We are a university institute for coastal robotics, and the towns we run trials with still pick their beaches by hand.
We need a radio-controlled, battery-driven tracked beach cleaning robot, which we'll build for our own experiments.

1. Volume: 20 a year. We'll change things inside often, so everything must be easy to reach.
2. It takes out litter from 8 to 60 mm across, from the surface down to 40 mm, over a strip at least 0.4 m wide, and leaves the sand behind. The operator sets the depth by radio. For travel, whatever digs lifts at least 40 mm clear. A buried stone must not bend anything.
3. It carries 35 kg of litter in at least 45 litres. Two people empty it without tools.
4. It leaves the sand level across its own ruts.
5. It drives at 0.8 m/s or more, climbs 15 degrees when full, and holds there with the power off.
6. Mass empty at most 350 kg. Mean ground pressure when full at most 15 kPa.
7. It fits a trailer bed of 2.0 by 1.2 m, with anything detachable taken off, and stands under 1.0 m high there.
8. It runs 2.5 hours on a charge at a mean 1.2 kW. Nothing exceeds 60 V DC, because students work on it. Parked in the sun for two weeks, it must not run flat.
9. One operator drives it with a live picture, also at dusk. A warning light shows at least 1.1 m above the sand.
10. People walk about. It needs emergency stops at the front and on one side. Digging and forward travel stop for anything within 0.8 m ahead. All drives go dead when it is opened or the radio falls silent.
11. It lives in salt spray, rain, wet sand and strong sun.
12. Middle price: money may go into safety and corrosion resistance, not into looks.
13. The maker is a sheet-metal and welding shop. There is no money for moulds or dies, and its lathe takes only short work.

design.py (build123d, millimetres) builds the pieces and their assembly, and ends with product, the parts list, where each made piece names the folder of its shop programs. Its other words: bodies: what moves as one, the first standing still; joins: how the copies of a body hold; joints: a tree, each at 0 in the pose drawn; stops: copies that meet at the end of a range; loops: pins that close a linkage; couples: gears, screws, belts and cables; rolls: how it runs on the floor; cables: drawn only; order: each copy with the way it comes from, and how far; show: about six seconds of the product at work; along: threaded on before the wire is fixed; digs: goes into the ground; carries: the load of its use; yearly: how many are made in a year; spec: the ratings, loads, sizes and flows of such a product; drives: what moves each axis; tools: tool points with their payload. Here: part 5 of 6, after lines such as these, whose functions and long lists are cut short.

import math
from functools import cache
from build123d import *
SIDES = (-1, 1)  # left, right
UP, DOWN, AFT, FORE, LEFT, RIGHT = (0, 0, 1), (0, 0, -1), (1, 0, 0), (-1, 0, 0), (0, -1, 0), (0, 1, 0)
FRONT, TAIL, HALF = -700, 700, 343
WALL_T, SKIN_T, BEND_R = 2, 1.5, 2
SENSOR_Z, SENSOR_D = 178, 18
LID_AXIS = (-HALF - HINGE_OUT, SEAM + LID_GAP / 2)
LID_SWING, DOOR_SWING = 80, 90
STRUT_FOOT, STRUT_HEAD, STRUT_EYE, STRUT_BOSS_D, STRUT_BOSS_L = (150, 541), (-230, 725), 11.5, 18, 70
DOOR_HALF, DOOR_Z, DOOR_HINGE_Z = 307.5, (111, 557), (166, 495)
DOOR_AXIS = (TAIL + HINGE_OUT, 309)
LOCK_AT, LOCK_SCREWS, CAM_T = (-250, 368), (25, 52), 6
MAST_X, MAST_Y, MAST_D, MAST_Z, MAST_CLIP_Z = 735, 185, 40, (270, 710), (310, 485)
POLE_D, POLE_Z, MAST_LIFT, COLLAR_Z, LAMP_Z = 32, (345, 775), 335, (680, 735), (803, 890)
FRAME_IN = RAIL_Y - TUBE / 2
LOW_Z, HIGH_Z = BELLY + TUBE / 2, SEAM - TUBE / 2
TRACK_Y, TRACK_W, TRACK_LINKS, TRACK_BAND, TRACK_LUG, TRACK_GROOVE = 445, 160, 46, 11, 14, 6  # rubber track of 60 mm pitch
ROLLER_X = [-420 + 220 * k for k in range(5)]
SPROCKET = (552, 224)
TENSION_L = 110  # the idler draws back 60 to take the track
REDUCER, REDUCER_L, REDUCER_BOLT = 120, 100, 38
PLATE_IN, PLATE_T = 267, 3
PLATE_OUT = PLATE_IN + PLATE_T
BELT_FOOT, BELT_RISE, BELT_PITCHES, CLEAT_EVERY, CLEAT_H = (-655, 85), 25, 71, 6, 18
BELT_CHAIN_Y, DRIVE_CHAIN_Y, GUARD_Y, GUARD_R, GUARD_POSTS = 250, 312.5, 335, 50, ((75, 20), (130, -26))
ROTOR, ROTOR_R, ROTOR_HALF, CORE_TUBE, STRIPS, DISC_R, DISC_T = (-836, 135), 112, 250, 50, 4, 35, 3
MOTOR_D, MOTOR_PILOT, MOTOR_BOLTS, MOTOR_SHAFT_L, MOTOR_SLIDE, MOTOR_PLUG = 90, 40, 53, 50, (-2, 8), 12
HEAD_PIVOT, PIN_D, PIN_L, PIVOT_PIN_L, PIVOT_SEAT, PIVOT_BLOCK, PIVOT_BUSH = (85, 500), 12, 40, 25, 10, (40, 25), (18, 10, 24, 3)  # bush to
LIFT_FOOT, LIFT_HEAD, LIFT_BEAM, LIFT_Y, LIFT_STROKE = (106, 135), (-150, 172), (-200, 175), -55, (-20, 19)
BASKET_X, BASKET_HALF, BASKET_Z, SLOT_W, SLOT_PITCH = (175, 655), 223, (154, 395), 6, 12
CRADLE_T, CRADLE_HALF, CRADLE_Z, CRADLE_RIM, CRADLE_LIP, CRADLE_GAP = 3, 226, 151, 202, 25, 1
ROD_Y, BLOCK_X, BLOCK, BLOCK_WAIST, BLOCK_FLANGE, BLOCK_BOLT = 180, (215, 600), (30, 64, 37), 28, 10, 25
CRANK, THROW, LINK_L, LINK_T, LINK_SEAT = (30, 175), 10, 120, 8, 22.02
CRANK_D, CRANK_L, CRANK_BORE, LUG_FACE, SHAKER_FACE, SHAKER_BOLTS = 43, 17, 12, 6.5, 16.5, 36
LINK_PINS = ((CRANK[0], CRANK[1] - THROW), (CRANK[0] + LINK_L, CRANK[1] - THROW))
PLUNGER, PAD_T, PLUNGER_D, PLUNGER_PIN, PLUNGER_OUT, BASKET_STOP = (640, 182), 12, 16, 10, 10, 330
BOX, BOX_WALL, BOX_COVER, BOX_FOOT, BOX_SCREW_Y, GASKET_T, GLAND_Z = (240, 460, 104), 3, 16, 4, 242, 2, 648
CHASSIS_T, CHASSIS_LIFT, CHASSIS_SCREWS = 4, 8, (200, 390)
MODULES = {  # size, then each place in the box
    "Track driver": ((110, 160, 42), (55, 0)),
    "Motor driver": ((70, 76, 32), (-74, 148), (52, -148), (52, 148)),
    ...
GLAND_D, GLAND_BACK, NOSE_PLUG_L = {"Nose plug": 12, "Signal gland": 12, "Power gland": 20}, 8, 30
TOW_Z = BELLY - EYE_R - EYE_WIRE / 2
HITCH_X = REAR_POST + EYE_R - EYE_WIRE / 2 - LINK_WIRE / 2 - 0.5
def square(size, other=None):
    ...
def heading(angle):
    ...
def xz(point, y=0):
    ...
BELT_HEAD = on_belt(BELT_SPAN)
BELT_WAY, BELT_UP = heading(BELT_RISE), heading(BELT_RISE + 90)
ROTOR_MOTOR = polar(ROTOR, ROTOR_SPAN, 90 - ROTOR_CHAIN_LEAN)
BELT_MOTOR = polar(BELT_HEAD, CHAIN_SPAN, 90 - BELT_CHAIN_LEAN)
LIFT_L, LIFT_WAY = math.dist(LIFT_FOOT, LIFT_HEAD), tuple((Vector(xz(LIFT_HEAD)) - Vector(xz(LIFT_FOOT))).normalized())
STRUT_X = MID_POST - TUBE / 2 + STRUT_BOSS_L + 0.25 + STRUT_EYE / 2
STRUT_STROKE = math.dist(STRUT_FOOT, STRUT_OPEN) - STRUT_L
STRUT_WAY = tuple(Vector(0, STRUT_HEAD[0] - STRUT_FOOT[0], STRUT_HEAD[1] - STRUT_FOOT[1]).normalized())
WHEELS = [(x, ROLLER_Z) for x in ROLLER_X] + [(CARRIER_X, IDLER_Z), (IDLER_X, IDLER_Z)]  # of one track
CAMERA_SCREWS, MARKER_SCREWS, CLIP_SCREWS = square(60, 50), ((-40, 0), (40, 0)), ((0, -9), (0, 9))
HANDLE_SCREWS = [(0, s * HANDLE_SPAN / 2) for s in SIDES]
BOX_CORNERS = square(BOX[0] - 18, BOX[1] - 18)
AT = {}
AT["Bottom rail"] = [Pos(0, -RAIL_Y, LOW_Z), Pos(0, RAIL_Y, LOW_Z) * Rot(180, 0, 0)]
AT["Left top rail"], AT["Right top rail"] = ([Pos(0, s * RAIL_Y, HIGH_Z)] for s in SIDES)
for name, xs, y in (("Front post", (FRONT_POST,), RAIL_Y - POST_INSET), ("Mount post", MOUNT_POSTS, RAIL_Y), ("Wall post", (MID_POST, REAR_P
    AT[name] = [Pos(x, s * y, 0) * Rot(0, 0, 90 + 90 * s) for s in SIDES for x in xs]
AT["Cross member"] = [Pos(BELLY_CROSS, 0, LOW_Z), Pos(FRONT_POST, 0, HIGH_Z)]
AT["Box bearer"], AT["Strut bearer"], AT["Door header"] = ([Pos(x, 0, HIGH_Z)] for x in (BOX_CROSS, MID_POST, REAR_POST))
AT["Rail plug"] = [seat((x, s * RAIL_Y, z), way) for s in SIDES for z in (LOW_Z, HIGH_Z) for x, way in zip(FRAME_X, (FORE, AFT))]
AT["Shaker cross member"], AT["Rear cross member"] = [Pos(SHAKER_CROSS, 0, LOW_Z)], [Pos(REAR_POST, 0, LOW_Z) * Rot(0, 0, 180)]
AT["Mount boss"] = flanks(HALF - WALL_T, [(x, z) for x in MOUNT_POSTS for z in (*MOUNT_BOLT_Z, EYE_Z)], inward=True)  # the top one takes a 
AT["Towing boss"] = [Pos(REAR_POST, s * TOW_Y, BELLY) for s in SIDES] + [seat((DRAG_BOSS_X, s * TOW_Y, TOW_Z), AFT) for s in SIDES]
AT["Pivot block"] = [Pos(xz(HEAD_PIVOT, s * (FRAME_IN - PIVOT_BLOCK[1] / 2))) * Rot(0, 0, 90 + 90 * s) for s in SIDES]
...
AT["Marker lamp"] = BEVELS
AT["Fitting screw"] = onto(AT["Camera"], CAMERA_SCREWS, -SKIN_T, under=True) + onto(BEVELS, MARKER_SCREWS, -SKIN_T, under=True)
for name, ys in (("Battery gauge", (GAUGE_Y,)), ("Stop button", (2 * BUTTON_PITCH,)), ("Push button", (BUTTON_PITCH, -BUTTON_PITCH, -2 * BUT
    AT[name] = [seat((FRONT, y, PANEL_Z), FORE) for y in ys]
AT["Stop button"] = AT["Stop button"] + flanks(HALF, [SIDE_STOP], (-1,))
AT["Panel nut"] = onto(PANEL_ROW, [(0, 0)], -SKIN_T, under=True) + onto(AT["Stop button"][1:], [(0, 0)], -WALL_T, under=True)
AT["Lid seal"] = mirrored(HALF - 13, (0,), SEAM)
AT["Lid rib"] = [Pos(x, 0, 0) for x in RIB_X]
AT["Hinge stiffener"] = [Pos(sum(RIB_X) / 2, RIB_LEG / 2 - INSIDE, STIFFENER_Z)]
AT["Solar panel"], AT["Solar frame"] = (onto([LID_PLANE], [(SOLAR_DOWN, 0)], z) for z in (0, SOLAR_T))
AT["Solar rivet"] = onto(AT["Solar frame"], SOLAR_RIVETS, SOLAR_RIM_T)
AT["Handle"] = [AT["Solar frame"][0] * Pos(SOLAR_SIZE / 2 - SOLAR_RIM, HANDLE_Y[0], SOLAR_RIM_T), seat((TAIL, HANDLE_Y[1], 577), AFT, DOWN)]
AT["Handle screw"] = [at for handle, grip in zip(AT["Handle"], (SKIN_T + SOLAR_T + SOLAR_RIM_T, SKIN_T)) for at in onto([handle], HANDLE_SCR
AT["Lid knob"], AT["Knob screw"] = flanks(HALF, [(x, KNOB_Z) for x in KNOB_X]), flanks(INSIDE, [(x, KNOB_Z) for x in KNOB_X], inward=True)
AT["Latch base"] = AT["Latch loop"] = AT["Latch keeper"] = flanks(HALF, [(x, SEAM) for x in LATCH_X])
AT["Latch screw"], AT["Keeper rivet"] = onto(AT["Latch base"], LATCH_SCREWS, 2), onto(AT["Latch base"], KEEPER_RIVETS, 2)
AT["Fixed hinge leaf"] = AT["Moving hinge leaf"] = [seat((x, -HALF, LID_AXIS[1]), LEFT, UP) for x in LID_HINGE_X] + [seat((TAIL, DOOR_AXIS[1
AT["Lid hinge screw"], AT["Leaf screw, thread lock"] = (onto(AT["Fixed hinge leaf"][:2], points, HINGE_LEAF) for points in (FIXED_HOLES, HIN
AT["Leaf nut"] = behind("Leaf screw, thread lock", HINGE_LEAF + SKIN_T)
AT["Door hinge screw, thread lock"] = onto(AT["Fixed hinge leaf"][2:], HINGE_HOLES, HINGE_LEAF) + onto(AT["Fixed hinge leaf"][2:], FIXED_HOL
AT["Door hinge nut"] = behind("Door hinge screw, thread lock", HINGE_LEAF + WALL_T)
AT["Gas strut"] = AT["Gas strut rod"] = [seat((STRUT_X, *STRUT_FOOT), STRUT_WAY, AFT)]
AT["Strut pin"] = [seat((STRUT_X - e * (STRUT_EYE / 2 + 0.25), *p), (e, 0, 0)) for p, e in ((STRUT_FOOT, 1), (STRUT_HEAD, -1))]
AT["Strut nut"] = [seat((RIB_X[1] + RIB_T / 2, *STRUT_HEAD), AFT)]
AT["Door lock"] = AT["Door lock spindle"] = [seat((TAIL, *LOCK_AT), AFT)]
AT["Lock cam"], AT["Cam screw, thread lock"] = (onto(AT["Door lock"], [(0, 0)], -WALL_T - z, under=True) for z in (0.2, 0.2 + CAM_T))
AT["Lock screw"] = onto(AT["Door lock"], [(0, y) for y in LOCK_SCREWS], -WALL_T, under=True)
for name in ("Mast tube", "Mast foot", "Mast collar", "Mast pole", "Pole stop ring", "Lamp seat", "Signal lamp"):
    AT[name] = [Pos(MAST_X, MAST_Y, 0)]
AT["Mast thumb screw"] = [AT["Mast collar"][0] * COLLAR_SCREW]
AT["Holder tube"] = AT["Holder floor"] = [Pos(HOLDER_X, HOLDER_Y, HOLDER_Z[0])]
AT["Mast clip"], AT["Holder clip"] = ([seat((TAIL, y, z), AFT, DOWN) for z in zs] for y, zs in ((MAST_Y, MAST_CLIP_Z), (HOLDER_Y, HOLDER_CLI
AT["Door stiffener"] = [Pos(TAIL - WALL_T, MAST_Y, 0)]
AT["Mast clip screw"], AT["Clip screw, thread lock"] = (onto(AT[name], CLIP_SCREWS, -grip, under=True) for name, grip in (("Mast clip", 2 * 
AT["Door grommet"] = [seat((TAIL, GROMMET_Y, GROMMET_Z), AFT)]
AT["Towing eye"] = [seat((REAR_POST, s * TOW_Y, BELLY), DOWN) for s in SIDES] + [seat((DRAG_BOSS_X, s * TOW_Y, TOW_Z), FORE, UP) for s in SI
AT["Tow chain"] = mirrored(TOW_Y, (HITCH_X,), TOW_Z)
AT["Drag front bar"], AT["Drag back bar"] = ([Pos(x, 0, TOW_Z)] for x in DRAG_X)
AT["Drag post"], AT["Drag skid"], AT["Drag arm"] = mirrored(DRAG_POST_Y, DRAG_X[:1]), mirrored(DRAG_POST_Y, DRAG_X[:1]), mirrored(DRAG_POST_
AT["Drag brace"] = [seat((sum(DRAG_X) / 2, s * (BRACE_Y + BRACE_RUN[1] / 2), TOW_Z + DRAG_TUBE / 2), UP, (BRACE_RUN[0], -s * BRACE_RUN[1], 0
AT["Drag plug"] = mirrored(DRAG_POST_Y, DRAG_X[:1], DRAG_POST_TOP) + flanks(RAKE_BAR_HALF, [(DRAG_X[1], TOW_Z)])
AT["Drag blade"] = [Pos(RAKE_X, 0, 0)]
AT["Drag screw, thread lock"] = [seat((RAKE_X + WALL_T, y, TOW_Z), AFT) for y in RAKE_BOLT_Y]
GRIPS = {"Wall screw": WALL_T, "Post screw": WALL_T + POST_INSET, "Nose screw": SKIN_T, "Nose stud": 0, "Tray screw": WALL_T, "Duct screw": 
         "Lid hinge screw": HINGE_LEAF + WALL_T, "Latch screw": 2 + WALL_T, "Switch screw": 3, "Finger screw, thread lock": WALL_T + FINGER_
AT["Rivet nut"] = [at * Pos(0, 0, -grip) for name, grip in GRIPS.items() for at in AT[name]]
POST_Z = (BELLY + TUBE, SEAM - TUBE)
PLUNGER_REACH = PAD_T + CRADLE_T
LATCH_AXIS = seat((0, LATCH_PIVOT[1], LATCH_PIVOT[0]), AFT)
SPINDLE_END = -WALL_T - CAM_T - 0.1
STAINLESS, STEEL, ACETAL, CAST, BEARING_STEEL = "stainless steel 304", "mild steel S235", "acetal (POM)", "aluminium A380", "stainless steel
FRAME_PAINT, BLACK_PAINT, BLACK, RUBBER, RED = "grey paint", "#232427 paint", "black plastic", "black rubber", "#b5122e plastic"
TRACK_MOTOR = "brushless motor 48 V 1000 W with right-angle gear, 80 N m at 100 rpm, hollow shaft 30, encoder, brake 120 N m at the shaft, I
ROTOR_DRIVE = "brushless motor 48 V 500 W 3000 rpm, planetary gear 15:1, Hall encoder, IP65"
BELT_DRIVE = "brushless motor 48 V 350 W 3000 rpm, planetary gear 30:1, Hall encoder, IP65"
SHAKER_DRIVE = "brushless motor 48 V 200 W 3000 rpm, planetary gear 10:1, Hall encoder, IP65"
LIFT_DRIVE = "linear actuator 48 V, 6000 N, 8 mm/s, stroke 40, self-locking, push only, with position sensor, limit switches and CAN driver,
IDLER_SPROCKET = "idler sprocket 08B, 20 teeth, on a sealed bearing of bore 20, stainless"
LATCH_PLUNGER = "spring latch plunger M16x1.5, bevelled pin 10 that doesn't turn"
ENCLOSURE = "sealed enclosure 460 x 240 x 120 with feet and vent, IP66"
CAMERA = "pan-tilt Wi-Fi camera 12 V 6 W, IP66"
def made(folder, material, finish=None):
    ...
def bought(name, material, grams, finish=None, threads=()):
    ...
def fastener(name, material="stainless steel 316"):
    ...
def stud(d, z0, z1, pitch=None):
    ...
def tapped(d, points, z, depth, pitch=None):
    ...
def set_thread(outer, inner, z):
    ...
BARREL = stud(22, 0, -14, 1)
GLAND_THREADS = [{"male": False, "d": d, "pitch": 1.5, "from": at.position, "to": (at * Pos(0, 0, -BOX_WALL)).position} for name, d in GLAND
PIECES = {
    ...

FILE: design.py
    "Outrigger plate": made("outrigger_plate", STEEL, BLACK_PAINT),
    "Fork yoke": made("fork_yoke", STEEL, BLACK_PAINT),
    "Fork leg": made("fork_leg", STEEL, BLACK_PAINT),
    "Fork slider": made("fork_slider", STEEL, BLACK_PAINT),
    "Slider plug": made("slider_plug", STEEL, BLACK_PAINT),
    "Sprocket hub": made("sprocket_hub", "structural steel S355", BLACK_PAINT),
    "Track sprocket": made("track_sprocket", "structural steel S355", BLACK_PAINT),
    "Road roller": made("road_roller", "aluminium 6061-T6", "dark grey anodised aluminium"),
    "Idler wheel": made("idler_wheel", "aluminium 6061-T6", "dark grey anodised aluminium"),
    "Labyrinth cap": made("labyrinth_cap", "aluminium 6061-T6", "dark grey anodised aluminium"),
    "Axle": made("axle", "stainless steel 303"),
    "Drive shaft": made("drive_shaft", "steel C45", "zinc steel"),
    "Conveyor side": made("conveyor_side", STAINLESS),
    "Lift beam": made("lift_beam", STAINLESS),
    "Beam end": made("beam_end", STAINLESS),
    "Beam lug": made("beam_lug", STAINLESS),
    "Rotor shaft": made("rotor_shaft", STAINLESS),
    "Lower belt shaft": made("lower_belt_shaft", STAINLESS),
    "Upper belt shaft": made("upper_belt_shaft", STAINLESS),
    "Chain sprocket": made("chain_sprocket", STAINLESS),
    "Chain guard": made("chain_guard", STAINLESS),
    "Tie bar": made("tie_bar", STAINLESS),
    "Beater tube": made("beater_tube", STAINLESS),
    "Sand shield": made("sand_shield", "aluminium 5052-H32"),
    "Take-up lug": made("take_up_lug", STAINLESS),
    "Rotor core": made("rotor_core", STAINLESS),
    "Rotor disc": made("rotor_disc", STAINLESS),
    "Finger clamp": made("finger_clamp", STAINLESS),
    "Ramp": made("ramp", STAINLESS),
    "Ramp ear": made("ramp_ear", STAINLESS),
    "Flap bar": made("flap_bar", STAINLESS),
    "Left skirt": made("left_skirt", STAINLESS),
    "Right skirt": made("right_skirt", STAINLESS),
    "Wheel bracket": made("wheel_bracket", STAINLESS),
    "Wheel stub": made("wheel_stub", STAINLESS),
    "Left chute": made("left_chute", STAINLESS),
    "Right chute": made("right_chute", STAINLESS),
    "Blade": made("blade", "wear steel 450 HB", "zinc steel"),
    "Beater bush": made("beater_bush", ACETAL, BLACK),
    "Slide rail": made("slide_rail", ACETAL, BLACK),
    "Guide puck": made("guide_puck", ACETAL, BLACK),
    "Rail spacer": made("rail_spacer", "aluminium 6063-T6", "anodised aluminium"),
    "Head wheel": made("head_wheel", ACETAL, BLACK),
    "Beater star": made("beater_star", STAINLESS),
    "Finger strip": made("finger_strip", "rubber EPDM", RUBBER),
    "Transfer flap": made("transfer_flap", "rubber EPDM", RUBBER),
    "Guide rod": made("guide_rod", STAINLESS),
    "Cradle": made("cradle", STAINLESS),
    "Cradle lug": made("cradle_lug", STAINLESS),
    "Plunger pad": made("plunger_pad", STAINLESS),
    "Basket": made("basket", STAINLESS),
    "Basket rib": made("basket_rib", STAINLESS),
    "Hand pocket": made("hand_pocket", STAINLESS),
    "Crank": made("crank", STAINLESS),
    "Link": made("link", STAINLESS),
    "Link spacer": made("link_spacer", STAINLESS),
    "Battery tray": made("battery_tray", STAINLESS),
    "Battery strap": made("battery_strap", STAINLESS),
    "Cable duct": made("cable_duct", STAINLESS),
    "Guide block": made("guide_block", ACETAL, BLACK),
    "Chassis plate": made("chassis_plate", "aluminium 5052-H32"),
    "Controller board": made("controller_board", "FR4", "green plastic"),
    "Left wall": made("left_wall", STAINLESS),
    "Right wall": made("right_wall", STAINLESS),
    "Hood": made("hood", STAINLESS),
    "Left cheek": made("left_cheek", STAINLESS),
    "Right cheek": made("right_cheek", STAINLESS),
    "Nose": made("nose", STAINLESS),
    "Left nose side": made("left_nose_side", STAINLESS),
    "Right nose side": made("right_nose_side", STAINLESS),
    "Front panel": made("front_panel", STAINLESS),
    "Lamp bezel": made("lamp_bezel", STAINLESS),
    "Lid": made("lid", STAINLESS),
    "Left lid side": made("left_lid_side", STAINLESS),
    "Right lid side": made("right_lid_side", STAINLESS),
    "Lid rib": made("lid_rib", STAINLESS),
    "Hinge stiffener": made("hinge_stiffener", STAINLESS),
    "Lid knob": made("lid_knob", STAINLESS),
    "Rear door": made("rear_door", STAINLESS),
    "Door stiffener": made("door_stiffener", STAINLESS),
    "Lock cam": made("lock_cam", STAINLESS),
    "Holder tube": made("holder_tube", STAINLESS),
    "Holder floor": made("holder_floor", STAINLESS),
    "Small window": made("small_window", "acrylic", "clear"),
    "Large window": made("large_window", "acrylic", "clear"),
    "Small window tape": made("small_window_tape", "foam", RUBBER),
    "Large window tape": made("large_window_tape", "foam", RUBBER),
    "Lid seal": made("lid_seal", "foam", RUBBER),
    "Solar frame": made("solar_frame", STAINLESS),
    "Mast tube": made("mast_tube", "aluminium 6063-T6", BLACK_PAINT),
    "Mast pole": made("mast_pole", "aluminium 6063-T6", BLACK_PAINT),
    "Mast foot": made("mast_foot", "aluminium 6061-T6", BLACK_PAINT),
    "Mast collar": made("mast_collar", "aluminium 6061-T6", BLACK_PAINT),
    "Lamp seat": made("lamp_seat", "aluminium 6061-T6", BLACK_PAINT),
    "Pole stop ring": made("pole_stop_ring", "aluminium 6061-T6", "dark grey anodised aluminium"),
    "Drag front bar": made("drag_front_bar", STAINLESS),
    "Drag back bar": made("drag_back_bar", STAINLESS),
    "Drag post": made("drag_post", STAINLESS),
    "Drag arm": made("drag_arm", STAINLESS),
    "Drag brace": made("drag_brace", STAINLESS),
    "Drag skid": made("drag_skid", STAINLESS),
    "Drag blade": made("drag_blade", STAINLESS),
    "Motor rib": made("motor_rib", STAINLESS),
    "Bearing nut": fastener("ISO7040 M10"),
    "Lift pin nut": fastener("ISO7040 M10"),
    "Skirt nut": fastener("ISO7040 M5"),
    "Shield nut": fastener("CLINCH M5"),
    "Strap nut": fastener("CLINCH M5", BEARING_STEEL),  # what is clinched into stainless sheet is of the hardened kind
    "Door hinge nut": fastener("CLINCH M5", BEARING_STEEL),
    "Leaf nut": fastener("CLINCH M5", BEARING_STEEL),
    "Rivet nut": bought("flush rivet nut M5, knurled", STAINLESS, 2, threads=tapped(5, [(0, 0)], 0, -11)),
    "Pinch nut": bought("weld nut DIN 929 M8", STEEL, 6, BLACK_PAINT, tapped(8, [(0, 0)], 0, 6.5)),
    "Box gasket": bought("gasket for the enclosure", "rubber EPDM", 15, RUBBER),
    "Strut nut": fastener("ISO7040 M8"),
    "Block stud": fastener("STUD M6x25", BEARING_STEEL),
    "Block nut": fastener("ISO7040 M6"),
    "Take-up nut": fastener("ISO4032 M8"),
    "Tension nut": fastener("ISO4032 M16"),
    "Post shim": fastener("ISO7089 M6"),
    "Pivot shim": fastener("ISO7089 M12"),
    "Rod shim": fastener("ISO7089 M8"),
    "Board standoff": fastener("STANDOFF M3x10"),
    "Block washer": fastener("ISO7089 M6"),
    "Motor washer": fastener("ISO7089 M6"),
    "Solar rivet": fastener("RIVET 4x6"),
    "Keeper rivet": fastener("RIVET 4x3.5"),
    "Roller bearing inner ring": bought("sealed ball bearing 6204-2RS C3, stainless", BEARING_STEEL, 35),
    "Roller bearing outer ring": bought("sealed ball bearing 6204-2RS C3, stainless", BEARING_STEEL, 70),
    "Crank bearing inner ring": bought("sealed ball bearing 6808-2RS, stainless", BEARING_STEEL, 14),
    "Crank bearing outer ring": bought("sealed ball bearing 6808-2RS, stainless", BEARING_STEEL, 19),
    "Link bearing inner ring": bought("sealed ball bearing 608-2RS, stainless", BEARING_STEEL, 4),
    "Link bearing outer ring": bought("sealed ball bearing 608-2RS, stainless", BEARING_STEEL, 8),
    "Drive key": bought("parallel key DIN 6885 A 8x7x36", "steel C45", 15),
    "Sprocket key": bought("parallel key DIN 6885 A 8x7x20", STAINLESS, 8),
    "Lifting eye": bought("swivelling lifting eye M12x18, rated for 500 kg in any direction", STAINLESS, 160, threads=[stud(12, 0, -18)]),
    "Towing eye": bought("eye bolt DIN 580 M10x17", STAINLESS, 110, threads=[stud(10, 0, -17)]),
    "Strut pin": bought("shoulder screw ISO 7379 M8, shoulder 10 x 12, hardened", BEARING_STEEL, 20, threads=[stud(8, 0, -13)]),
    "Lift pin": bought("shoulder screw ISO 7379 M10, shoulder 12 x 40, hardened", BEARING_STEEL, 55, threads=[stud(10, 0, -16)]),
    "Pivot pin, thread lock": bought("shoulder screw ISO 7379 M10, shoulder 12 x 25, hardened", BEARING_STEEL, 42, threads=[stud(10, 0, -16)]),
    "Pivot bush": bought("flanged bush DIN 1850 V 12 x 18 x 10, sintered", "bronze", 14),
    "Nose stud": bought("key hole stud M5x10, neck 8 x 1.6, socket head", STAINLESS, 7, threads=[stud(5, 0, -10)]),
    "Rail plug": bought("ribbed plug for tube 40 x 40 x 2", "PE", 6, BLACK),
    "Drag plug": bought("ribbed plug for tube 30 x 30 x 2", "PE", 4, BLACK),
    "Key hole plug": bought("blanking plug 14", "PE", 1, BLACK),
    "Long key hole plug": bought("blanking plug 14, for a 4 mm wall", "PE", 1, BLACK),
    "Cable clip": bought("push-in cable clip for a 5.5 hole", "PA6", 2, BLACK),
    "Rod wiper": bought("rod wiper 16 x 22 x 4", "rubber NBR", 2, RUBBER),
    "Basket runner": bought("self-adhesive UHMW wear strip 25 x 3, 470 long", "PE", 33, "white plastic"),
    "Basket buffer": bought("self-adhesive rubber pad 50 x 25 x 3", "rubber NBR", 5, RUBBER),
    "Hand grip": bought("edge trim for 1.5 mm sheet, 275 long", "rubber EPDM", 10, RUBBER),
    "Guard standoff": bought("hexagon standoff M5x65, female both ends", STAINLESS, 26, threads=tapped(5, [(0, 0)], 0, 10) + tapped(5, [(0, 0)], GUARD_Y - PLATE_OUT, -10)),
    "Rubber track": bought("rubber track 160 x 60 x 46 links", "rubber NR", 10000, "#2e3033 rubber"),
    "Track gearmotor": bought(TRACK_MOTOR, CAST, 8600, "dark grey paint", tapped(8, square(2 * REDUCER_BOLT), 0, -16)),
    "Track gearmotor output": bought(TRACK_MOTOR, "steel C45", 1000),
    "Outrigger bearing": bought("sealed flange bearing unit, bore 20, four holes on 50", "cast iron", 330, "#5a3832 paint"),
    "Outrigger bearing insert": bought("sealed flange bearing unit, bore 20, four holes on 50", BEARING_STEEL, 110, threads=[set_thread(15, 10, 22)]),
    "Flange bearing": bought("sealed flange bearing unit UCF205, stainless", STAINLESS, 600),
    "Flange bearing insert": bought("sealed flange bearing unit UCF205, stainless", BEARING_STEEL, 200, threads=[set_thread(17.5, 12.5, 31.5)]),
    "Idler sprocket": bought(IDLER_SPROCKET, STAINLESS, 290),
    "Idler sprocket insert": bought(IDLER_SPROCKET, BEARING_STEEL, 110, threads=[set_thread(15, 10, 22)]),
    "Rotor gearmotor": bought(ROTOR_DRIVE, CAST, 4300, BLACK_PAINT, tapped(6, square(MOTOR_BOLTS), 0, -14)),
    "Rotor gearmotor output": bought(ROTOR_DRIVE, "steel C45", 450),
    "Belt gearmotor": bought(BELT_DRIVE, CAST, 4000, BLACK_PAINT, tapped(6, square(MOTOR_BOLTS), 0, -14)),
    "Belt gearmotor output": bought(BELT_DRIVE, "steel C45", 450),
    "Shaker gearmotor": bought(SHAKER_DRIVE, CAST, 1800, BLACK_PAINT, tapped(5, square(SHAKER_BOLTS), 0, -10)),
    "Shaker gearmotor output": bought(SHAKER_DRIVE, "steel C45", 80),
    "Lift actuator": bought(LIFT_DRIVE, CAST, 2500, BLACK_PAINT),
    "Lift actuator rod": bought(LIFT_DRIVE, STAINLESS, 500),
    "Drive chain": bought("sealed roller chain ISO 606 08B, zinc-nickel plated, 56 links", "steel C45", 490, "zinc steel"),
    "Rotor chain": bought("sealed roller chain ISO 606 08B, zinc-nickel plated, 50 links", "steel C45", 440, "zinc steel"),
    "Sieve belt": bought("sealed twin 08B conveyor chain with eye-link mesh, gap 6, 500 wide, 162 links, 9 cleats", STAINLESS, 10200),
    "Index plunger": bought(LATCH_PLUNGER, STAINLESS, 55, threads=[stud(PLUNGER_D, 0, -PLUNGER_REACH, 1.5)]),
    "Index plunger pin": bought(LATCH_PLUNGER, STAINLESS, 40, BLACK),
    "Battery": bought("LiFePO4 battery 51.2 V 72 Ah, IP66, with BMS protection and thermistor", "ABS V0", 31000, "#27405e plastic"),
    "Control box": bought(ENCLOSURE, CAST, 2400, "light grey paint", tapped(5, BOX_CORNERS, BOX[2], -14) + tapped(5, square(*CHASSIS_SCREWS), CHASSIS_LIFT, -6.8) + GLAND_THREADS),
    "Control box cover": bought(ENCLOSURE, CAST, 1100, "light grey paint"),
    "Signal gland": bought("cable gland M12x1.5, IP68", "PA6", 5, BLACK, [stud(12, 0, -8, 1.5)]),
    "Power gland": bought("cable gland M20x1.5, 6 to 13, IP68", "PA6", 12, BLACK, [stud(20, 0, -8, 1.5)]),
    "Nose plug": bought("keyed M12 panel socket with its screw plug, IP67", "PA6", 20, BLACK, [stud(12, 0, -8, 1.5)]),
    "Track driver": bought("dual brushless motor driver 48 V 2 x 50 A, CAN, two brake outputs", CAST, 900, BLACK_PAINT),
    "Motor driver": bought("brushless motor driver 48 V 25 A, CAN", CAST, 220, BLACK_PAINT),
    "Main fuse": bought("fuse 100 A 58 V in its holder", "PBT-GF30 V0", 80, "red plastic"),
    "Isolator": bought("battery isolator switch 60 V 150 A, with extension shaft", "PBT-GF30 V0", 220, "red plastic"),
    "Isolator handle": bought("lockable door handle for the isolator, 22 mm, IP66", "PA6-GF30", 40, "red plastic", [BARREL]),
    "Isolator nut": bought("panel nut M22x1", "PA6", 3, BLACK, tapped(22, [(0, 0)], 0, 4, 1)),
    "Fuse block": bought("fuse block 58 V, two banks and negative bus: 5 A, and 20 A, 15 A, 7.5 A and 5 A", "PBT-GF30 V0", 130, BLACK),
    "Charge fuse": bought("fuse block 58 V with negative bus: 40 A, 3 A and 1 A", "PBT-GF30 V0", 70, BLACK),
    "Contactor": bought("sealed contactor 60 V 150 A, coil 12 V 4 W, with precharge resistor", "PBT-GF30 V0", 300, BLACK),
    "Precharge relay": bought("sealed relay 60 V DC 10 A, coil 12 V 0.9 W, flange mount", "PBT-GF30 V0", 40, BLACK),
    "Converter": bought("DC-DC converter 48 V to 12 V 10 A, fused", CAST, 200),
    "Lid switch": bought("magnetic safety switch 24 V 1 A, closes within 15 mm", "PBT-GF30", 25, "red plastic"),
    "Door switch": bought("magnetic safety switch 24 V 1 A, closes within 15 mm", "PBT-GF30", 25, "red plastic"),
    "Switch magnet": bought("coded magnet for the safety switch", "PBT-GF30", 15, "red plastic"),
    "Radio receiver": bought("radio control receiver 2.4 GHz, SBUS, 5 V, sealed", "ABS", 20, BLACK),

    "Obstacle sensor": bought("ultrasonic sensor M18, 12 V, wide beam, range 1 m, switch output, with M12 plug, IP67", "PBT-GF30", 45, "grey plastic", [stud(SENSOR_D, 0, SKIN_T + 4.5, 1)]),
    "Sensor nut": bought("sensor nut M18x1", STAINLESS, 8, threads=tapped(SENSOR_D, [(0, 0)], 0, 4, 1)),
    "Flood lamp": bought("flat LED flood lamp 12 V 10 W, IP67", CAST, 450, "#3c4456 paint"),
    "Marker lamp": bought("red LED marker lamp 12 V 2 W", "PC", 90, RED, tapped(4, MARKER_SCREWS, 0, 10)),
    "Signal lamp": bought("red LED signal lamp 12 V 3 W, stem M16", "PC", 120, RED, [stud(16, LAMP_Z[0], LAMP_Z[0] - 18)]),
    "Camera": bought(CAMERA, "ASA", 480, "white plastic", tapped(4, CAMERA_SCREWS, 0, 10)),
    "Camera lens": bought(CAMERA, "PC", 20, BLACK),
    "Stop button": bought("emergency stop button 22 mm, IP65, 24 V 3 A", "PC", 60, "#d8281e plastic", [BARREL]),
    "Push button": bought("push button 22 mm, IP65, 24 V 3 A", "PC", 35, "#12957a plastic", [BARREL]),
    "Selector switch": bought("selector switch 22 mm, IP65, 24 V 3 A", "PC", 40, "#1e3a34 plastic", [BARREL]),
    "Battery gauge": bought("battery gauge 48 V, IP65", "PC", 45, "grey plastic", [BARREL]),
    "Charge socket": bought("touch-proof charge socket 58 V 50 A with flap and interlock contact, IP65", "PC", 60, "light grey plastic", [BARREL]),
    "Panel nut": bought("panel nut M22x1", "PA6", 3, BLACK, tapped(22, [(0, 0)], 0, 4, 1)),
    "Solar panel": bought("semi-flexible solar panel 50 W with 57.6 V charger", "PET", 1200, "#6f7784 plastic"),
    "Handle": bought("bow handle, centres 130, M5", "PA6-GF30", 50, BLACK, tapped(5, HANDLE_SCREWS, 0, 16)),
    "Latch base": bought("draw latch", STAINLESS, 25),
    "Latch loop": bought("draw latch", STAINLESS, 9),
    "Latch keeper": bought("latch keeper", STAINLESS, 10),
    "Fixed hinge leaf": bought("butt hinge 90 x 60", STAINLESS, 65),
    "Moving hinge leaf": bought("butt hinge 90 x 60", STAINLESS, 50),
    "Gas strut": bought("gas strut 200 N, 660 long, stroke 250", STAINLESS, 220, BLACK_PAINT),
    "Gas strut rod": bought("gas strut 200 N, 660 long, stroke 250", STAINLESS, 140),
    "Door lock": bought("quarter-turn door lock with detent", STAINLESS, 70, threads=tapped(4, [(0, y) for y in LOCK_SCREWS], 0, 5.5)),
    "Door lock spindle": bought("quarter-turn door lock with detent", STAINLESS, 20, threads=tapped(5, [(0, 0)], SPINDLE_END, 9)),
    "Mast thumb screw": bought("knurled thumb screw M6x14", STAINLESS, 14, BLACK, [stud(6, 0, -14)]),
    "Mast clip": bought("pipe clip 40 with clamping knob", "PP", 25, "#3f8c88 plastic", tapped(5, CLIP_SCREWS, 0, 14)),
    "Holder clip": bought("band clip 75", STAINLESS, 55, threads=tapped(5, CLIP_SCREWS, 0, 7)),
    "Door grommet": bought("grommet 14 x 6", "rubber EPDM", 2, RUBBER),
    "Tow chain": bought("welded chain DIN 5685 A 6 mm, 17 links, quick links at both ends", STAINLESS, 300),
    "Mount bolt": fastener("ISO4017 M12x40"),
    "Outrigger bolt, thread lock": fastener("ISO4017 M10x16"),
    "Axle bolt, thread lock": fastener("ISO4017 M10x20"),
    "Tension screw": fastener(f"ISO4017 M16x{TENSION_L}"),
    "Pinch screw": fastener("ISO4017 M8x12"),
    "Gearmotor screw, thread lock": fastener("ISO7380 M8x20"),
    "Hub set screw, thread lock": fastener("ISO4026 M8x12"),
    "Outrigger bearing bolt": fastener("ISO4017 M6x16"),
    "Beam screw, thread lock": fastener("ISO7380 M8x12"),
    "Puck screw": fastener("ISO7380 M8x20"),
    "Bearing bolt": fastener("ISO7380 M10x30"),
    "Bearing set screw": fastener("ISO4026 M6x5"),
    "Sprocket set screw, thread lock": fastener("ISO4026 M6x10"),
    "Motor screw, thread lock": fastener("ISO4017 M6x16"),
    "Guard screw": fastener("ISO7380 M5x10"),
    "Tie screw, thread lock": fastener("ISO7380 M8x20"),
    "Shield screw": fastener("ISO7380 M5x8"),
    "Skirt screw": fastener("ISO7380 M5x12"),
    "Take-up screw": fastener("ISO4017 M8x70"),
    "Finger screw, thread lock": fastener("ISO7380 M5x25"),
    "Blade screw, thread lock": fastener("ISO7380 M6x8"),
    "Ear screw, thread lock": fastener("ISO7380 M8x10"),
    "Flap screw, thread lock": fastener("ISO7380 M5x12"),
    "Bracket screw, thread lock": fastener("ISO4017 M10x20"),
    "Stub screw, thread lock": fastener("ISO7380 M8x45"),
    "Chute screw": fastener("ISO7380 M5x12"),
    "Rod screw, thread lock": fastener("ISO4762 M8x20"),
    "Shaker screw, thread lock": fastener("ISO7380 M5x16"),
    "Crank set screw, thread lock": fastener("ISO4026 M6x10"),
    "Link screw, thread lock": fastener("ISO4762 M8x25"),
    "Tray screw": fastener("ISO7380 M5x12"),
    "Strap screw": fastener("ISO7380 M5x6"),
    "Box screw": fastener("ISO7380 M5x12"),
    "Cover screw": fastener("ISO4762 M5x30"),
    "Module screw": fastener("ISO4762 M4x10"),
    "Board screw": fastener("ISO4762 M3x6"),
    "Duct screw": fastener("ISO7380 M5x12"),
    "Switch screw": fastener("ISO7380 M5x12"),
    "Wall screw": fastener("ISO7380 M5x12"),
    "Post screw": fastener("ISO7380 M5x12"),
    "Nose screw": fastener("ISO7380 M5x12"),
    "Lamp screw": fastener("ISO4762 M4x8"),
    "Fitting screw": fastener("ISO4762 M4x10"),
    "Handle screw": fastener("ISO7380 M5x16"),
    "Mast clip screw": fastener("ISO7380 M5x16"),
    "Knob screw": fastener("ISO7380 M6x8"),
    "Latch screw": fastener("ISO7380 M5x12"),
    "Lid hinge screw": fastener("ISO7380 M5x12"),
    "Leaf screw, thread lock": fastener("ISO7380 M5x8"),
    "Door hinge screw, thread lock": fastener("ISO7380 M5x8"),
    "Cam screw, thread lock": fastener("ISO7380 M5x8"),
    "Lock screw": fastener("ISO7380 M4x6"),
    "Clip screw, thread lock": fastener("ISO7380 M5x8"),
    "Drag screw, thread lock": fastener("ISO7380 M5x12"),
    "Chassis screw": fastener("ISO7380 M5x10"),
}


def some(name, *numbers):
    return [f"{name}-{k}" for k in numbers]


def every(*names):
    return [copy for name in names for copy in some(name, *range(1, len(AT[name]) + 1))]


def place(copy):
    name, _, number = copy.rpartition("-")
    return AT[name][int(number) - 1]


def on(side, *names):
    return [copy for copy in every(*names) if place(copy).position.Y * side > 0]


def pairs(kind, first, second):
    """Joins between two lists of copies; the shorter list's copies each take an equal share of the longer."""
    count = max(len(first), len(second))
    return [[first[k * len(first) // count], second[k * len(second) // count], kind] for k in range(count)]


def hinge(name, parent, at, axis, **more):
    return {"name": name, "type": "hinge", "on": parent, "moves": name, "at": list(at), "axis": list(axis), **more}


def slide(name, parent, at, axis, travel, **more):
    return {**hinge(name, parent, at, axis, **more), "type": "slide", "range": list(travel)}


def put(copies, way=UP, travel=100):
    return {"put": copies, "from": list(way), "travel": travel}


def fit(copies, travel=60, axis=UP):
    """Steps that bring copies in along an axis of their own, one step for each direction."""
    ways = {}
    for copy in copies:
        ways.setdefault(tuple(round(v, 6) + 0.0 for v in (place(copy) * Pos(axis)).position - place(copy).position), []).append(copy)
    return [put(group, way, travel) for way, group in ways.items()]


def route(copies, *moves):
    return {"put": copies, "path": [list(move) for move in moves]}


def singly(copies, travel=60):
    return [step for copy in copies for step in fit([copy], travel)]


def group(name, steps, way=UP, travel=100):
    return [{"group": name, "steps": steps}, put(["@" + name], way, travel)]


def wound(copies):
    """Chains are threaded in and closed by a link; an endless track is levered on with its idler drawn back"""
    return {"put": copies, "in_place": "threaded"}


HAND = {-1: "left", 1: "right"}
WHEEL_NAMES = [f"{HAND[s]} {name}" for s in SIDES for name in (*(f"roller {k + 1}" for k in range(len(ROLLER_X))), "top roller", "idler")]
WHEEL_COPIES = [copy for s in SIDES for copy in on(s, "Road roller", "Idler wheel")]
FRAME_NUTS, ROTOR_NUTS, DRAG_NUTS = ([copy for copy, screws in zip(every("Rivet nut"), (name for name in GRIPS for _ in AT[name])) if screws in names]
                                     for names in (list(GRIPS)[:-2], list(GRIPS)[-2:-1], list(GRIPS)[-1:]))
LATCHES = [f"{HAND[s]} {end} latch" for s in SIDES for end in ("front", "rear")]
SCOOP = ("Ramp", "Ramp ear", "Ear screw, thread lock", "Blade", "Blade screw, thread lock", "Transfer flap", "Flap bar", "Flap screw, thread lock")


def sprockets(*numbers):
    return [copy for name in ("Chain sprocket", "Sprocket key", "Sprocket set screw, thread lock") for copy in some(name, *numbers)]


def inserts(*numbers):
    return some("Flange bearing insert", *numbers) + some("Bearing set screw", *numbers)


BODIES = {
    "chassis": ["Bottom rail-1"],
    **{f"{HAND[s]} track": on(s, "Track gearmotor output", "Drive shaft", "Drive key", "Sprocket hub", "Track sprocket", "Hub set screw, thread lock", "Outrigger bearing insert") + some("Bearing set screw", 5 + (s > 0)) for s in SIDES},
    **{name: [copy, *some("Roller bearing outer ring", 2 * k + 1, 2 * k + 2)] for k, (name, copy) in enumerate(zip(WHEEL_NAMES, WHEEL_COPIES))},
    **{f"{HAND[s]} head wheel": on(s, "Head wheel") for s in SIDES},
    "head": every("Conveyor side", "Motor rib", "Pivot bush", "Lift beam", "Beam end", "Beam lug", "Beam screw, thread lock", "Guide puck", "Puck screw", "Cable clip", "Flange bearing", "Bearing bolt", "Bearing nut",
                  "Rotor gearmotor", "Belt gearmotor", "Motor washer", "Motor screw, thread lock", "Rotor chain", "Drive chain", "Chain guard", "Guard standoff", "Guard screw", "Sieve belt",
                  "Lower belt shaft", "Idler sprocket insert", "Take-up lug", "Take-up nut", "Take-up screw", "Tie bar", "Tie screw, thread lock", "Slide rail", "Rail spacer",
                  "Sand shield", "Shield screw", "Shield nut", "Left skirt", "Right skirt", "Skirt screw", "Skirt nut", *SCOOP) + some("Bearing set screw", 7, 8) + ["Lift pin-2", "Lift pin nut-2"],
    "lift actuator": every("Lift actuator"),
    "head lift": every("Lift actuator rod"),
    "rotor drive": every("Rotor gearmotor output") + sprockets(4),
    "pickup rotor": every("Rotor shaft", "Rotor core", "Rotor disc", "Finger strip", "Finger clamp", "Finger screw, thread lock") + ROTOR_NUTS + sprockets(3) + inserts(1, 2),
    "belt drive": every("Belt gearmotor output") + sprockets(6),
    "upper belt shaft": every("Upper belt shaft") + sprockets(1, 2, 5) + inserts(3, 4),
    **{f"{HAND[s]} belt idler": on(s, "Idler sprocket") for s in SIDES},
    "beater": every("Beater tube", "Beater bush", "Beater star"),
    "shaker": every("Shaker gearmotor output", "Crank", "Crank set screw, thread lock", "Crank bearing inner ring"),
    "link": every("Link", "Crank bearing outer ring", "Link bearing outer ring"),
    "cradle": every("Cradle", "Cradle lug", "Guide block", "Rod wiper", "Block stud", "Block washer", "Block nut", "Basket runner", "Basket buffer", "Plunger pad", "Index plunger", "Link screw, thread lock", "Link bearing inner ring", "Link spacer"),
    "plunger": every("Index plunger pin"),
    "basket": every("Basket", "Basket rib", "Hand pocket", "Hand grip"),
    "lid": every("Lid", "Left lid side", "Right lid side", "Lid rib", "Hinge stiffener", "Solar panel", "Solar frame", "Solar rivet", "Handle", "Handle screw", "Lid knob", "Knob screw", "Latch keeper", "Keeper rivet", "Leaf screw, thread lock", "Leaf nut", "Strut nut")
    + some("Moving hinge leaf", 1, 2) + ["Strut pin-2", "Switch magnet-1"],
    **{name: [copy] for name, copy in zip(LATCHES, every("Latch loop"))},
    "strut": every("Gas strut"),
    "strut rod": every("Gas strut rod"),
    "door": every("Rear door", "Door stiffener", "Mast clip screw", "Door lock", "Lock screw", "Mast tube", "Mast foot", "Mast collar", "Mast thumb screw", "Holder tube", "Holder floor", "Mast clip", "Holder clip", "Clip screw, thread lock", "Door grommet")
    + some("Moving hinge leaf", 3, 4) + every("Door hinge screw, thread lock")[:6] + every("Door hinge nut")[:6] + ["Switch magnet-2"],
    "door lock": every("Door lock spindle", "Lock cam", "Cam screw, thread lock"),
    "mast": every("Mast pole", "Pole stop ring", "Lamp seat", "Signal lamp"),
    "drag bar": every("Tow chain", "Drag front bar", "Drag back bar", "Drag post", "Drag skid", "Drag arm", "Drag brace", "Drag plug", "Drag blade", "Drag screw, thread lock") + some("Towing eye", 3, 4) + some("Towing boss", 3, 4) + DRAG_NUTS,
}

JOINTS = [  # track tension, belt take-up and chain tension are set by screws and locked, and are drawn fixed
    *(hinge(f"{HAND[s]} track", "chassis", xz(SPROCKET, s * TRACK_Y), LEFT) for s in SIDES),
    *(hinge(name, "chassis", at.position, LEFT) for name, at in zip(WHEEL_NAMES, AT["Axle"])),
    *(hinge(f"{HAND[s]} head wheel", "chassis", at.position, LEFT) for s, at in zip(SIDES, AT["Head wheel"])),
    hinge("head", "chassis", xz(HEAD_PIVOT), RIGHT),  # its weight and the blade's drag keep it on the actuator
    hinge("lift actuator", "chassis", xz(LIFT_FOOT, LIFT_Y), RIGHT),
    slide("head lift", "lift actuator", xz(LIFT_FOOT, LIFT_Y), LIFT_WAY, LIFT_STROKE),
    hinge("rotor drive", "head", xz(ROTOR_MOTOR, PLATE_IN), LEFT),
    hinge("pickup rotor", "head", xz(ROTOR), LEFT),
    hinge("belt drive", "head", xz(BELT_MOTOR, -PLATE_IN), RIGHT),
    hinge("upper belt shaft", "head", xz(BELT_HEAD), RIGHT),
    *(hinge(f"{HAND[s]} belt idler", "head", xz(BELT_FOOT, s * BELT_CHAIN_Y), RIGHT) for s in SIDES),
    hinge("beater", "head", xz(TIE_POINTS[-1]), RIGHT),
    hinge("shaker", "chassis", xz(CRANK, SHAKER_FACE), RIGHT),
    hinge("link", "shaker", xz(LINK_PINS[0]), RIGHT),
    slide("cradle", "chassis", (sum(BLOCK_X) / 2, 0, LOW_Z), AFT, (-THROW - 0.5, THROW)),
    slide("plunger", "cradle", xz(PLUNGER, -CRADLE_HALF), LEFT, (0, PLUNGER_OUT), holds_by=["Index plunger pin-1", "Index plunger-1"]),
    slide("basket", "cradle", (sum(BASKET_X) / 2, 0, BASKET_Z[0]), AFT, (0, 560), comes_out=True, after={"door lock": 90, "door": DOOR_SWING, "plunger": PLUNGER_OUT}),
    *(hinge(name, "chassis", (at * LATCH_AXIS).position, (-math.copysign(1, at.position.Y), 0, 0), range=[0, 100], holds_by=[loop_copy, base])
      for name, at, loop_copy, base in zip(LATCHES, AT["Latch base"], every("Latch loop"), every("Latch base"))),
    hinge("lid", "chassis", (0, *LID_AXIS), AFT, range=[0, LID_SWING], after={name: 100 for name in LATCHES}, holds_by=["Gas strut rod-1", "Gas strut-1"]),  # the strut ends its swing
    hinge("strut", "chassis", (STRUT_X, *STRUT_FOOT), AFT),
    slide("strut rod", "strut", (STRUT_X, *STRUT_FOOT), STRUT_WAY, (0, STRUT_STROKE)),
    hinge("door", "chassis", (*DOOR_AXIS, sum(DOOR_Z) / 2), UP, range=[0, DOOR_SWING], after={"door lock": 90}, holds_by="hand"),  # the hitched drag bar ends its swing; without it the door opens wider
    hinge("door lock", "door", (TAIL, *LOCK_AT), AFT, range=[0, 90], holds_by=["Door lock spindle-1", "Door lock-1"]),
    slide("mast", "door", (MAST_X, MAST_Y, MAST_Z[1]), UP, (0, MAST_LIFT), holds_by=["Mast thumb screw-1", "Mast pole-1"]),
    hinge("drag bar", "chassis", (HITCH_X, 0, TOW_Z), LEFT, range=[0, 10], slack=True, holds_by="load"),
]

COUPLES = [
    *({"follows": name, "drive": name.split()[0] + " track", "between": [copy, f"Track sprocket-{k // len(WHEELS) + 1}"], "belt": f"Rubber track-{k // len(WHEELS) + 1}"}
      for k, (name, copy) in enumerate(zip(WHEEL_NAMES, WHEEL_COPIES))),
    {"follows": "pickup rotor", "drive": "rotor drive", "between": some("Chain sprocket", 3, 4), "belt": "Rotor chain-1"},
    {"follows": "upper belt shaft", "drive": "belt drive", "between": some("Chain sprocket", 5, 6), "belt": "Drive chain-1"},
    *({"follows": f"{HAND[s]} belt idler", "drive": "upper belt shaft", "between": [f"Idler sprocket-{k}", f"Chain sprocket-{k}"], "belt": "Sieve belt-1"} for k, s in enumerate(SIDES, 1)),
    *({"follows": "beater", "drive": "upper belt shaft", "between": [f"Beater star-{k}", f"Chain sprocket-{k}"], "belt": "Sieve belt-1"} for k in (1, 2)),
]

POSTS = ("Front post", "Mount post", "Wall post")
TOP_RAIL = {-1: ["Left top rail-1"], 1: ["Right top rail-1"]}
TAPES = every("Small window tape", "Large window tape")
BEARERS = every("Box bearer", "Strut bearer", "Door header")
LOW_CROSS, HIGH_CROSS = ["Cross member-1", "Shaker cross member-1", "Rear cross member-1"], ["Cross member-2", *BEARERS]


def tube_of(nut_copy):
    """The frame tube in which a rivet nut sits."""
    x, y, z = place(nut_copy).position
    side = 1 if y > 0 else -1
    tubes = BEARERS if abs(y) < FRAME_IN - 1 else TOP_RAIL[side] if z > POST_Z[1] else on(side, "Bottom rail") if z < POST_Z[0] else on(side, *POSTS)
    return min(tubes, key=lambda tube: abs(place(tube).position.X - x))


# Steel is MIG welded and stainless TIG welded. Window tapes, lid seals, runners and buffers are self-adhesive, the link's bearings sit in
# retaining compound, and the rest is bonded with epoxy.
JOINS = [
    # threads in and beside welded pieces are cut before welding and chased by hand after it
    *([copy, tube_of(copy), "crimp"] for copy in FRAME_NUTS), *pairs("crimp", ROTOR_NUTS, every("Rotor core")), *pairs("crimp", DRAG_NUTS, every("Drag back bar")),
    *pairs("press", every("Leaf nut"), every("Left lid side")), *pairs("snap", every("Long key hole plug", "Key hole plug"), LOW_CROSS[1:]),
    *pairs("press", every("Shield nut"), every("Sand shield")), *pairs("press", every("Strap nut"), every("Battery tray")), *pairs("press", every("Door hinge nut"), every("Rear door", "Right wall")),
    *pairs("weld", every("Towing boss"), every("Rear cross member", "Drag front bar")), *pairs("weld", every("Pinch nut"), every("Tension guide")),
    *(join for s in SIDES for join in (
        pairs("weld", on(s, *POSTS) + LOW_CROSS, on(s, "Bottom rail")) + pairs("weld", on(s, *POSTS) + HIGH_CROSS, TOP_RAIL[s])
        + pairs("weld", on(s, "Mount boss"), on(s, "Mount post"))
        + pairs("weld", on(s, "Pivot block"), TOP_RAIL[s]) + pairs("weld", on(s, "Lift stop"), on(s, "Front post")) + pairs("weld", on(s, "Wheel hanger"), on(s, "Bottom rail"))
        + pairs("weld", on(s, "Motor plate"), on(s, "Mount post")[1:] + on(s, "Wall post")[1:] + on(s, "Bottom rail"))
        + pairs("weld", on(s, "Track beam"), on(s, "Tension pedestal", "Carrier bracket", "Outrigger lug"))
        + pairs("weld", on(s, "Tension guide"), on(s, "Tension pedestal", "Guide end plate"))
        + pairs("weld", on(s, "Fork slider"), on(s, "Fork yoke", "Slider plug")) + pairs("weld", on(s, "Fork leg"), on(s, "Fork yoke"))
        + pairs("weld", on(s, "Conveyor side"), on(s, "Take-up lug", "Motor rib")))),
    *pairs("weld", every("Mount gusset"), every("Mount plate")), *pairs("weld", every("Mount gusset"), every("Track beam")),
    ["Strut boss-1", "Strut bearer-1", "weld"], *pairs("weld", every("Shaker plate", "Actuator lug"), every("Shaker cross member")),
    *pairs("press", every("Rail plug"), [rail for s in SIDES for rail in on(s, "Bottom rail") + TOP_RAIL[s]]), *pairs("press", every("Drag plug"), every("Drag post") + 2 * every("Drag back bar")),
    *pairs("weld", every("Track sprocket"), every("Sprocket hub")),
    *pairs("press", every("Roller bearing outer ring"), WHEEL_COPIES),
    *pairs("weld", every("Rotor disc"), every("Rotor shaft")), *pairs("weld", every("Rotor disc"), every("Rotor core")),
    *pairs("weld", every("Beam end", "Beam lug"), every("Lift beam")), *pairs("press", every("Pivot bush"), every("Conveyor side")), *pairs("snap", every("Cable clip"), ["Conveyor side-1"]),
    *pairs("weld", every("Ramp ear"), every("Ramp")),
    *pairs("press", every("Beater bush"), every("Beater tube")), *pairs("weld", every("Beater star"), every("Beater tube")),
    *pairs("press", every("Rod wiper"), every("Guide block")), *pairs("glue", every("Basket runner", "Basket buffer"), every("Cradle")),
    ["Cradle lug-1", "Cradle-1", "weld"], *pairs("press", every("Block stud"), every("Cradle")), *pairs("glue", every("Crank bearing outer ring", "Link bearing outer ring"), every("Link")),
    ["Crank bearing inner ring-1", "Crank-1", "glue"],
    ["Plunger pad-1", "Cradle-1", "weld"], ["Basket rib-1", "Basket-1", "weld"], *pairs("weld", every("Hand pocket"), every("Basket")), *pairs("snap", every("Hand grip"), every("Basket")),  # edge trim, pressed on
    *pairs("press", every("Board standoff"), every("Chassis plate")),
    *pairs("glue", TAPES, every("Right wall")), *pairs("glue", TAPES, every("Small window", "Large window")),
    ["Radio receiver-1", "Small window-1", "glue"], *pairs("glue", every("Switch magnet"), every("Right lid side", "Rear door")),
    *pairs("glue", every("Post shim"), every("Front post")), *pairs("glue", every("Lid seal"), TOP_RAIL[-1] + TOP_RAIL[1]),
    *pairs("weld", every("Left cheek", "Right cheek"), every("Hood")),
    *pairs("weld", every("Left nose side", "Right nose side", "Front panel"), every("Nose")),
    *pairs("weld", every("Left lid side", "Right lid side", "Lid rib"), every("Lid")),
    *(join for rib in every("Lid rib") for join in pairs("weld", every("Left lid side", "Right lid side"), [rib])),
    *pairs("weld", every("Hinge stiffener"), every("Left lid side", "Lid rib")), ["Door stiffener-1", "Rear door-1", "weld"],
    *pairs("glue", every("Mast foot", "Mast collar"), every("Mast tube")), *pairs("glue", every("Pole stop ring", "Lamp seat"), every("Mast pole")),
    *pairs("clamp", every("Mast clip"), every("Mast tube")), *pairs("clamp", every("Holder clip"), every("Holder tube")),
    ["Holder floor-1", "Holder tube-1", "weld"], ["Door grommet-1", "Rear door-1", "snap"],
    *pairs("weld", every("Drag post"), every("Drag front bar")), *pairs("weld", every("Drag post"), every("Drag skid")), *pairs("weld", every("Drag post"), every("Drag arm")),
    *pairs("weld", every("Drag arm", "Drag brace"), every("Drag back bar")), *pairs("weld", every("Drag brace"), every("Drag front bar")),
    *pairs("linked", every("Tow chain"), some("Towing eye", 3, 4)),
]


def wheel_steps(k, way):
    """One roller with its bearings, axle and caps, built aside and bolted between its cheeks."""
    ends = (2 * k + 1, 2 * k + 2)
    bearings = [put(some("Roller bearing inner ring", n) + some("Roller bearing outer ring", n), axis, 50) for n, axis in zip(ends, (LEFT, RIGHT))]
    steps = [put([WHEEL_COPIES[k]]), bearings[0], put(some("Axle", k + 1), RIGHT, 120), bearings[1], *fit(some("Labyrinth cap", *ends), 20)]
    return [*group(WHEEL_NAMES[k], steps, way, 150), *fit(some("Axle bolt, thread lock", *ends), 25)]


def sprocket_steps(*numbers):
    ends = [put([copy], (0, math.copysign(1, place(copy).position.Y), 0), 130) for copy in some("Chain sprocket", *numbers)]
    return [*fit(some("Sprocket key", *numbers), 8, AFT), *ends, *singly(some("Sprocket set screw, thread lock", *numbers), 12)]


def bearing_bolts(*numbers):
    return [4 * n - k for n in numbers for k in range(4)]


def bearing_steps(*numbers):
    units = [put(some("Flange bearing", n) + some("Flange bearing insert", n), RIGHT if n % 2 == 0 else LEFT, 80) for n in numbers]
    return [*units, *fit(some("Bearing nut", *bearing_bolts(*numbers)), 15), *singly(some("Bearing set screw", *numbers), 8)]


def track_steps(s):
    k, out, first = 1 + (s > 0), (0, s, 0), len(WHEELS) * (s > 0)
    fork = [put(on(s, "Fork slider")), put(on(s, "Slider plug"), AFT), put(on(s, "Fork yoke"), FORE), put(on(s, "Fork leg"), FORE), *wheel_steps(first + len(WHEELS) - 1, FORE)]
    beam = [put(on(s, "Track beam")), put(some("Mount gusset", *range(4 * k - 3, 4 * k + 1)), (0, -s, 0)), put(on(s, "Mount plate"), (0, -s, 0)),
            put(on(s, "Tension pedestal", "Carrier bracket", "Outrigger lug")), put(on(s, "Tension guide")), put(on(s, "Guide end plate"), AFT, 40), put(on(s, "Pinch nut")),
            *(step for n in range(len(ROLLER_X)) for step in wheel_steps(first + n, DOWN)), *wheel_steps(first + len(ROLLER_X), UP),
            *group(f"{HAND[s]} fork", fork, FORE, 200), *fit(on(s, "Tension nut"), 20), *fit(on(s, "Tension screw"), TENSION_L + 2), *fit(on(s, "Pinch screw"), 12)]
    wheel = [put(on(s, "Sprocket hub")), put(on(s, "Track sprocket"), out)]
    axle = [put(on(s, "Drive shaft")), put(on(s, "Drive key"), UP, 10), *group(f"{HAND[s]} sprocket", wheel, out, 120), *fit(on(s, "Hub set screw, thread lock"), 15)]
    return [*group(f"{HAND[s]} beam", beam, out, 200), *fit(on(s, "Mount bolt"), 42),
            *group(f"{HAND[s]} drive shaft", axle, out, 320), put(on(s, "Outrigger plate"), out), *fit(on(s, "Outrigger bolt, thread lock"), 20),
            put(on(s, "Outrigger bearing", "Outrigger bearing insert"), out), *fit(on(s, "Outrigger bearing bolt")), *fit(some("Bearing set screw", 4 + k), 8), wound(on(s, "Rubber track"))]


FRAME_STEPS = [
    put(every("Bottom rail")), put(LOW_CROSS), put(every(*POSTS), UP, 400), put(every("Shaker plate"), FORE), *fit(every("Mount boss"), 50, DOWN), put(every("Motor plate"), UP, 300),
    put(TOP_RAIL[-1] + TOP_RAIL[1]), put(HIGH_CROSS), *fit(every("Lift stop", "Strut boss"), 75), put(every("Pivot block")), put(every("Actuator lug"), FORE), put(every("Wheel hanger") + some("Towing boss", 1, 2), DOWN),
    *fit(FRAME_NUTS + every("Rail plug"), 14), *fit(every("Post shim"))]


def side_steps(s):
    return [put(on(s, "Conveyor side")), put(on(s, "Take-up lug", "Motor rib"), (0, s, 0)), *fit(on(s, "Pivot bush", "Guide puck", "Cable clip")), *fit(on(s, "Puck screw")),
            *fit(some("Bearing bolt", *bearing_bolts(1 + (s > 0)))), put(every(f"{HAND[s].title()} skirt"), (0, -s, 0)), *fit(on(s, "Skirt screw")), *fit(on(s, "Skirt nut"))]

UNIT_STEPS = [
    *group("left conveyor side", side_steps(-1)), put(some("Tie bar", 1, 2), RIGHT),
    *(put(copies, RIGHT, 540) for copies in (some("Rail spacer", 1, 2), ["Slide rail-1"], some("Rail spacer", 3, 4), ["Slide rail-2"], some("Rail spacer", 5, 6))),
    *(step for k in (1, 2) for step in group(f"shield {k}", [put(some("Sand shield", k)), *fit(every("Shield nut")[4 * k - 4:4 * k], 10)], RIGHT)),
    {"group": "beater shaft", "steps": [put(every("Beater tube")), *(put([star], LEFT, 500) for star in reversed(every("Beater star"))), *fit(every("Beater bush"), 30), put(["Tie bar-3"], RIGHT, 560)]},
    route(["@beater shaft"], (0, 50, 0), tuple(Vector(BELT_UP) * 150)),
    *group("lift beam", [put(every("Lift beam")), *fit(every("Beam end")), put(every("Beam lug"), AFT)], RIGHT),
    *group("rotor", [put(every("Rotor shaft")), put(every("Rotor core"), LEFT, 600), put(["Rotor disc-1"], LEFT), put(["Rotor disc-2"], RIGHT), *fit(ROTOR_NUTS, 14),
                     *fit(every("Finger strip"), 15), *fit(every("Finger clamp"), 15), *fit(every("Finger screw, thread lock"), 26)], RIGHT),
    *group("lower shaft", [put(every("Lower belt shaft")), *(put(on(s, "Idler sprocket", "Idler sprocket insert"), (0, s, 0)) for s in SIDES), *fit(some("Bearing set screw", 7, 8), 8)], RIGHT),
    *group("blade", [put(every("Ramp")), put(["Ramp ear-1"], LEFT), put(["Ramp ear-2"], RIGHT), *fit(every("Blade", "Transfer flap"), 20, DOWN), *fit(every("Flap bar"), 20, DOWN),
                     *fit(every("Blade screw, thread lock", "Flap screw, thread lock"))], RIGHT),
    *group("right conveyor side", [*side_steps(1), *fit(every("Guard standoff")), *fit(some("Guard screw", 1, 2))], RIGHT),
    *fit(every("Tie screw, thread lock", "Shield screw", "Beam screw, thread lock", "Ear screw, thread lock")), *bearing_steps(1, 2),
    put(every("Take-up nut"), heading(BELT_RISE - 90)), *fit(every("Take-up screw"), 72)]
SHAKER_STEPS = [
    put(every("Shaker gearmotor", "Shaker gearmotor output"), RIGHT, 35), *fit(every("Shaker screw, thread lock"), 18),
    *group("shaker cradle", [put(every("Cradle")), put(every("Cradle lug"), FORE), put(every("Plunger pad"), LEFT), put(every("Block stud")), *fit(every("Basket runner", "Basket buffer"), 20),
                             put(every("Index plunger", "Index plunger pin"), LEFT), put(every("Guide block"), DOWN), *fit(every("Rod wiper"), 10),
                             *fit(every("Block washer")), *fit(every("Block nut")), put(every("Guide rod"), AFT, 500)], UP, 60),
    put(every("Rod shim"), DOWN, 40), *fit(every("Rod screw, thread lock")), *fit(every("Long key hole plug", "Key hole plug"), 10),
    put(["Link spacer-2"], LEFT, 10),
    {"group": "shaker link", "steps": [put(every("Link")), *(put(every(f"{name} bearing inner ring", f"{name} bearing outer ring"), LEFT) for name in ("Crank", "Link")), put(every("Crank"), LEFT, 20)]},
    route(["@shaker link"], (0, -16, 0), (-CRADLE_LIP, 0, 0), (0, 0, 100)),  # its small end passes under the cradle's lip
    put(["Link spacer-1"], LEFT, 10), *fit(every("Link screw, thread lock"), 26), *fit(every("Crank set screw, thread lock"), 28)]
BOX_STEPS = [
    put(every("Control box")),
    *group("chassis plate", [put(every("Chassis plate")), put(every("Board standoff"), DOWN, 20), put(every(*MODULES, "Controller board")), *fit(every("Module screw", "Board screw"))], UP, 150),
    *fit(every("Chassis screw"), 120), *fit(every(*GLAND_D), 20)]
NOSE_STEPS = [
    put(every("Nose")), put(every("Left nose side"), LEFT), put(every("Right nose side"), RIGHT), put(every("Front panel"), DOWN),
    *fit(every("Lamp bezel")), *fit(every("Flood lamp"), 25, DOWN), *fit(every("Lamp screw"), 10), *fit(every("Camera", "Camera lens", "Marker lamp")), *fit(every("Fitting screw"), 12),
    *fit(every("Battery gauge", "Push button", "Selector switch", "Charge socket") + ["Stop button-1"]), *fit(every("Panel nut")[:-1], 50)]
LID_STEPS = [
    put(every("Lid")), put(every("Lid rib"), DOWN), put(every("Left lid side"), LEFT), put(every("Right lid side"), RIGHT), put(every("Hinge stiffener"), RIGHT), *fit(every("Leaf nut"), 10),
    *fit(every("Solar panel")), *fit(every("Solar frame")), *fit(every("Solar rivet")), *fit(every("Handle")), *fit(every("Handle screw"), 18),
    *fit(every("Lid knob", "Latch keeper") + ["Switch magnet-1"]), *fit(every("Knob screw"), 45), *fit(every("Keeper rivet"), 14),
    *(put(some("Fixed hinge leaf", k) + some("Moving hinge leaf", k), LEFT) for k in (1, 2)), *fit(every("Leaf screw, thread lock")),
    put(every("Gas strut", "Gas strut rod"), FORE, 30), *fit(["Strut pin-2"], 30), *fit(every("Strut nut"), 20)]
DOOR_STEPS = [
    put(every("Rear door")), put(every("Door stiffener"), FORE), *fit(every("Door hinge nut")[:6] + ["Switch magnet-2"]), put(every("Door grommet"), AFT), put(every("Door lock", "Door lock spindle"), AFT), *fit(every("Lock cam", "Lock screw")), *fit(every("Cam screw, thread lock")),
    *group("mast tubes", [put(every("Mast tube")), put(every("Mast foot"), DOWN), put(every("Mast clip"), DOWN, 300),
                          *group("pole", [put(every("Mast pole")), put(every("Pole stop ring"), DOWN)], UP, 400),
                          put(every("Mast collar"), UP, 120), put(every("Lamp seat")), put(every("Signal lamp")), *fit(every("Mast thumb screw"))], AFT),
    *group("holder", [put(every("Holder tube")), put(every("Holder floor"), DOWN), put(every("Holder clip"), UP, 200)], AFT), *fit(every("Mast clip screw", "Clip screw, thread lock")),
    *(put(some("Fixed hinge leaf", k) + some("Moving hinge leaf", k), AFT) for k in (3, 4)), *fit(every("Door hinge screw, thread lock")[:6])]
DRAG_STEPS = [
    put(every("Drag front bar", "Drag back bar")), put(every("Drag post"), UP, 200), put(every("Drag arm")), put(every("Drag skid"), DOWN), put(every("Drag brace")),
    put(some("Towing boss", 3, 4), FORE), *fit(DRAG_NUTS + every("Drag plug")), put(every("Drag blade"), AFT), *fit(every("Drag screw, thread lock")), *fit(some("Towing eye", 3, 4))]
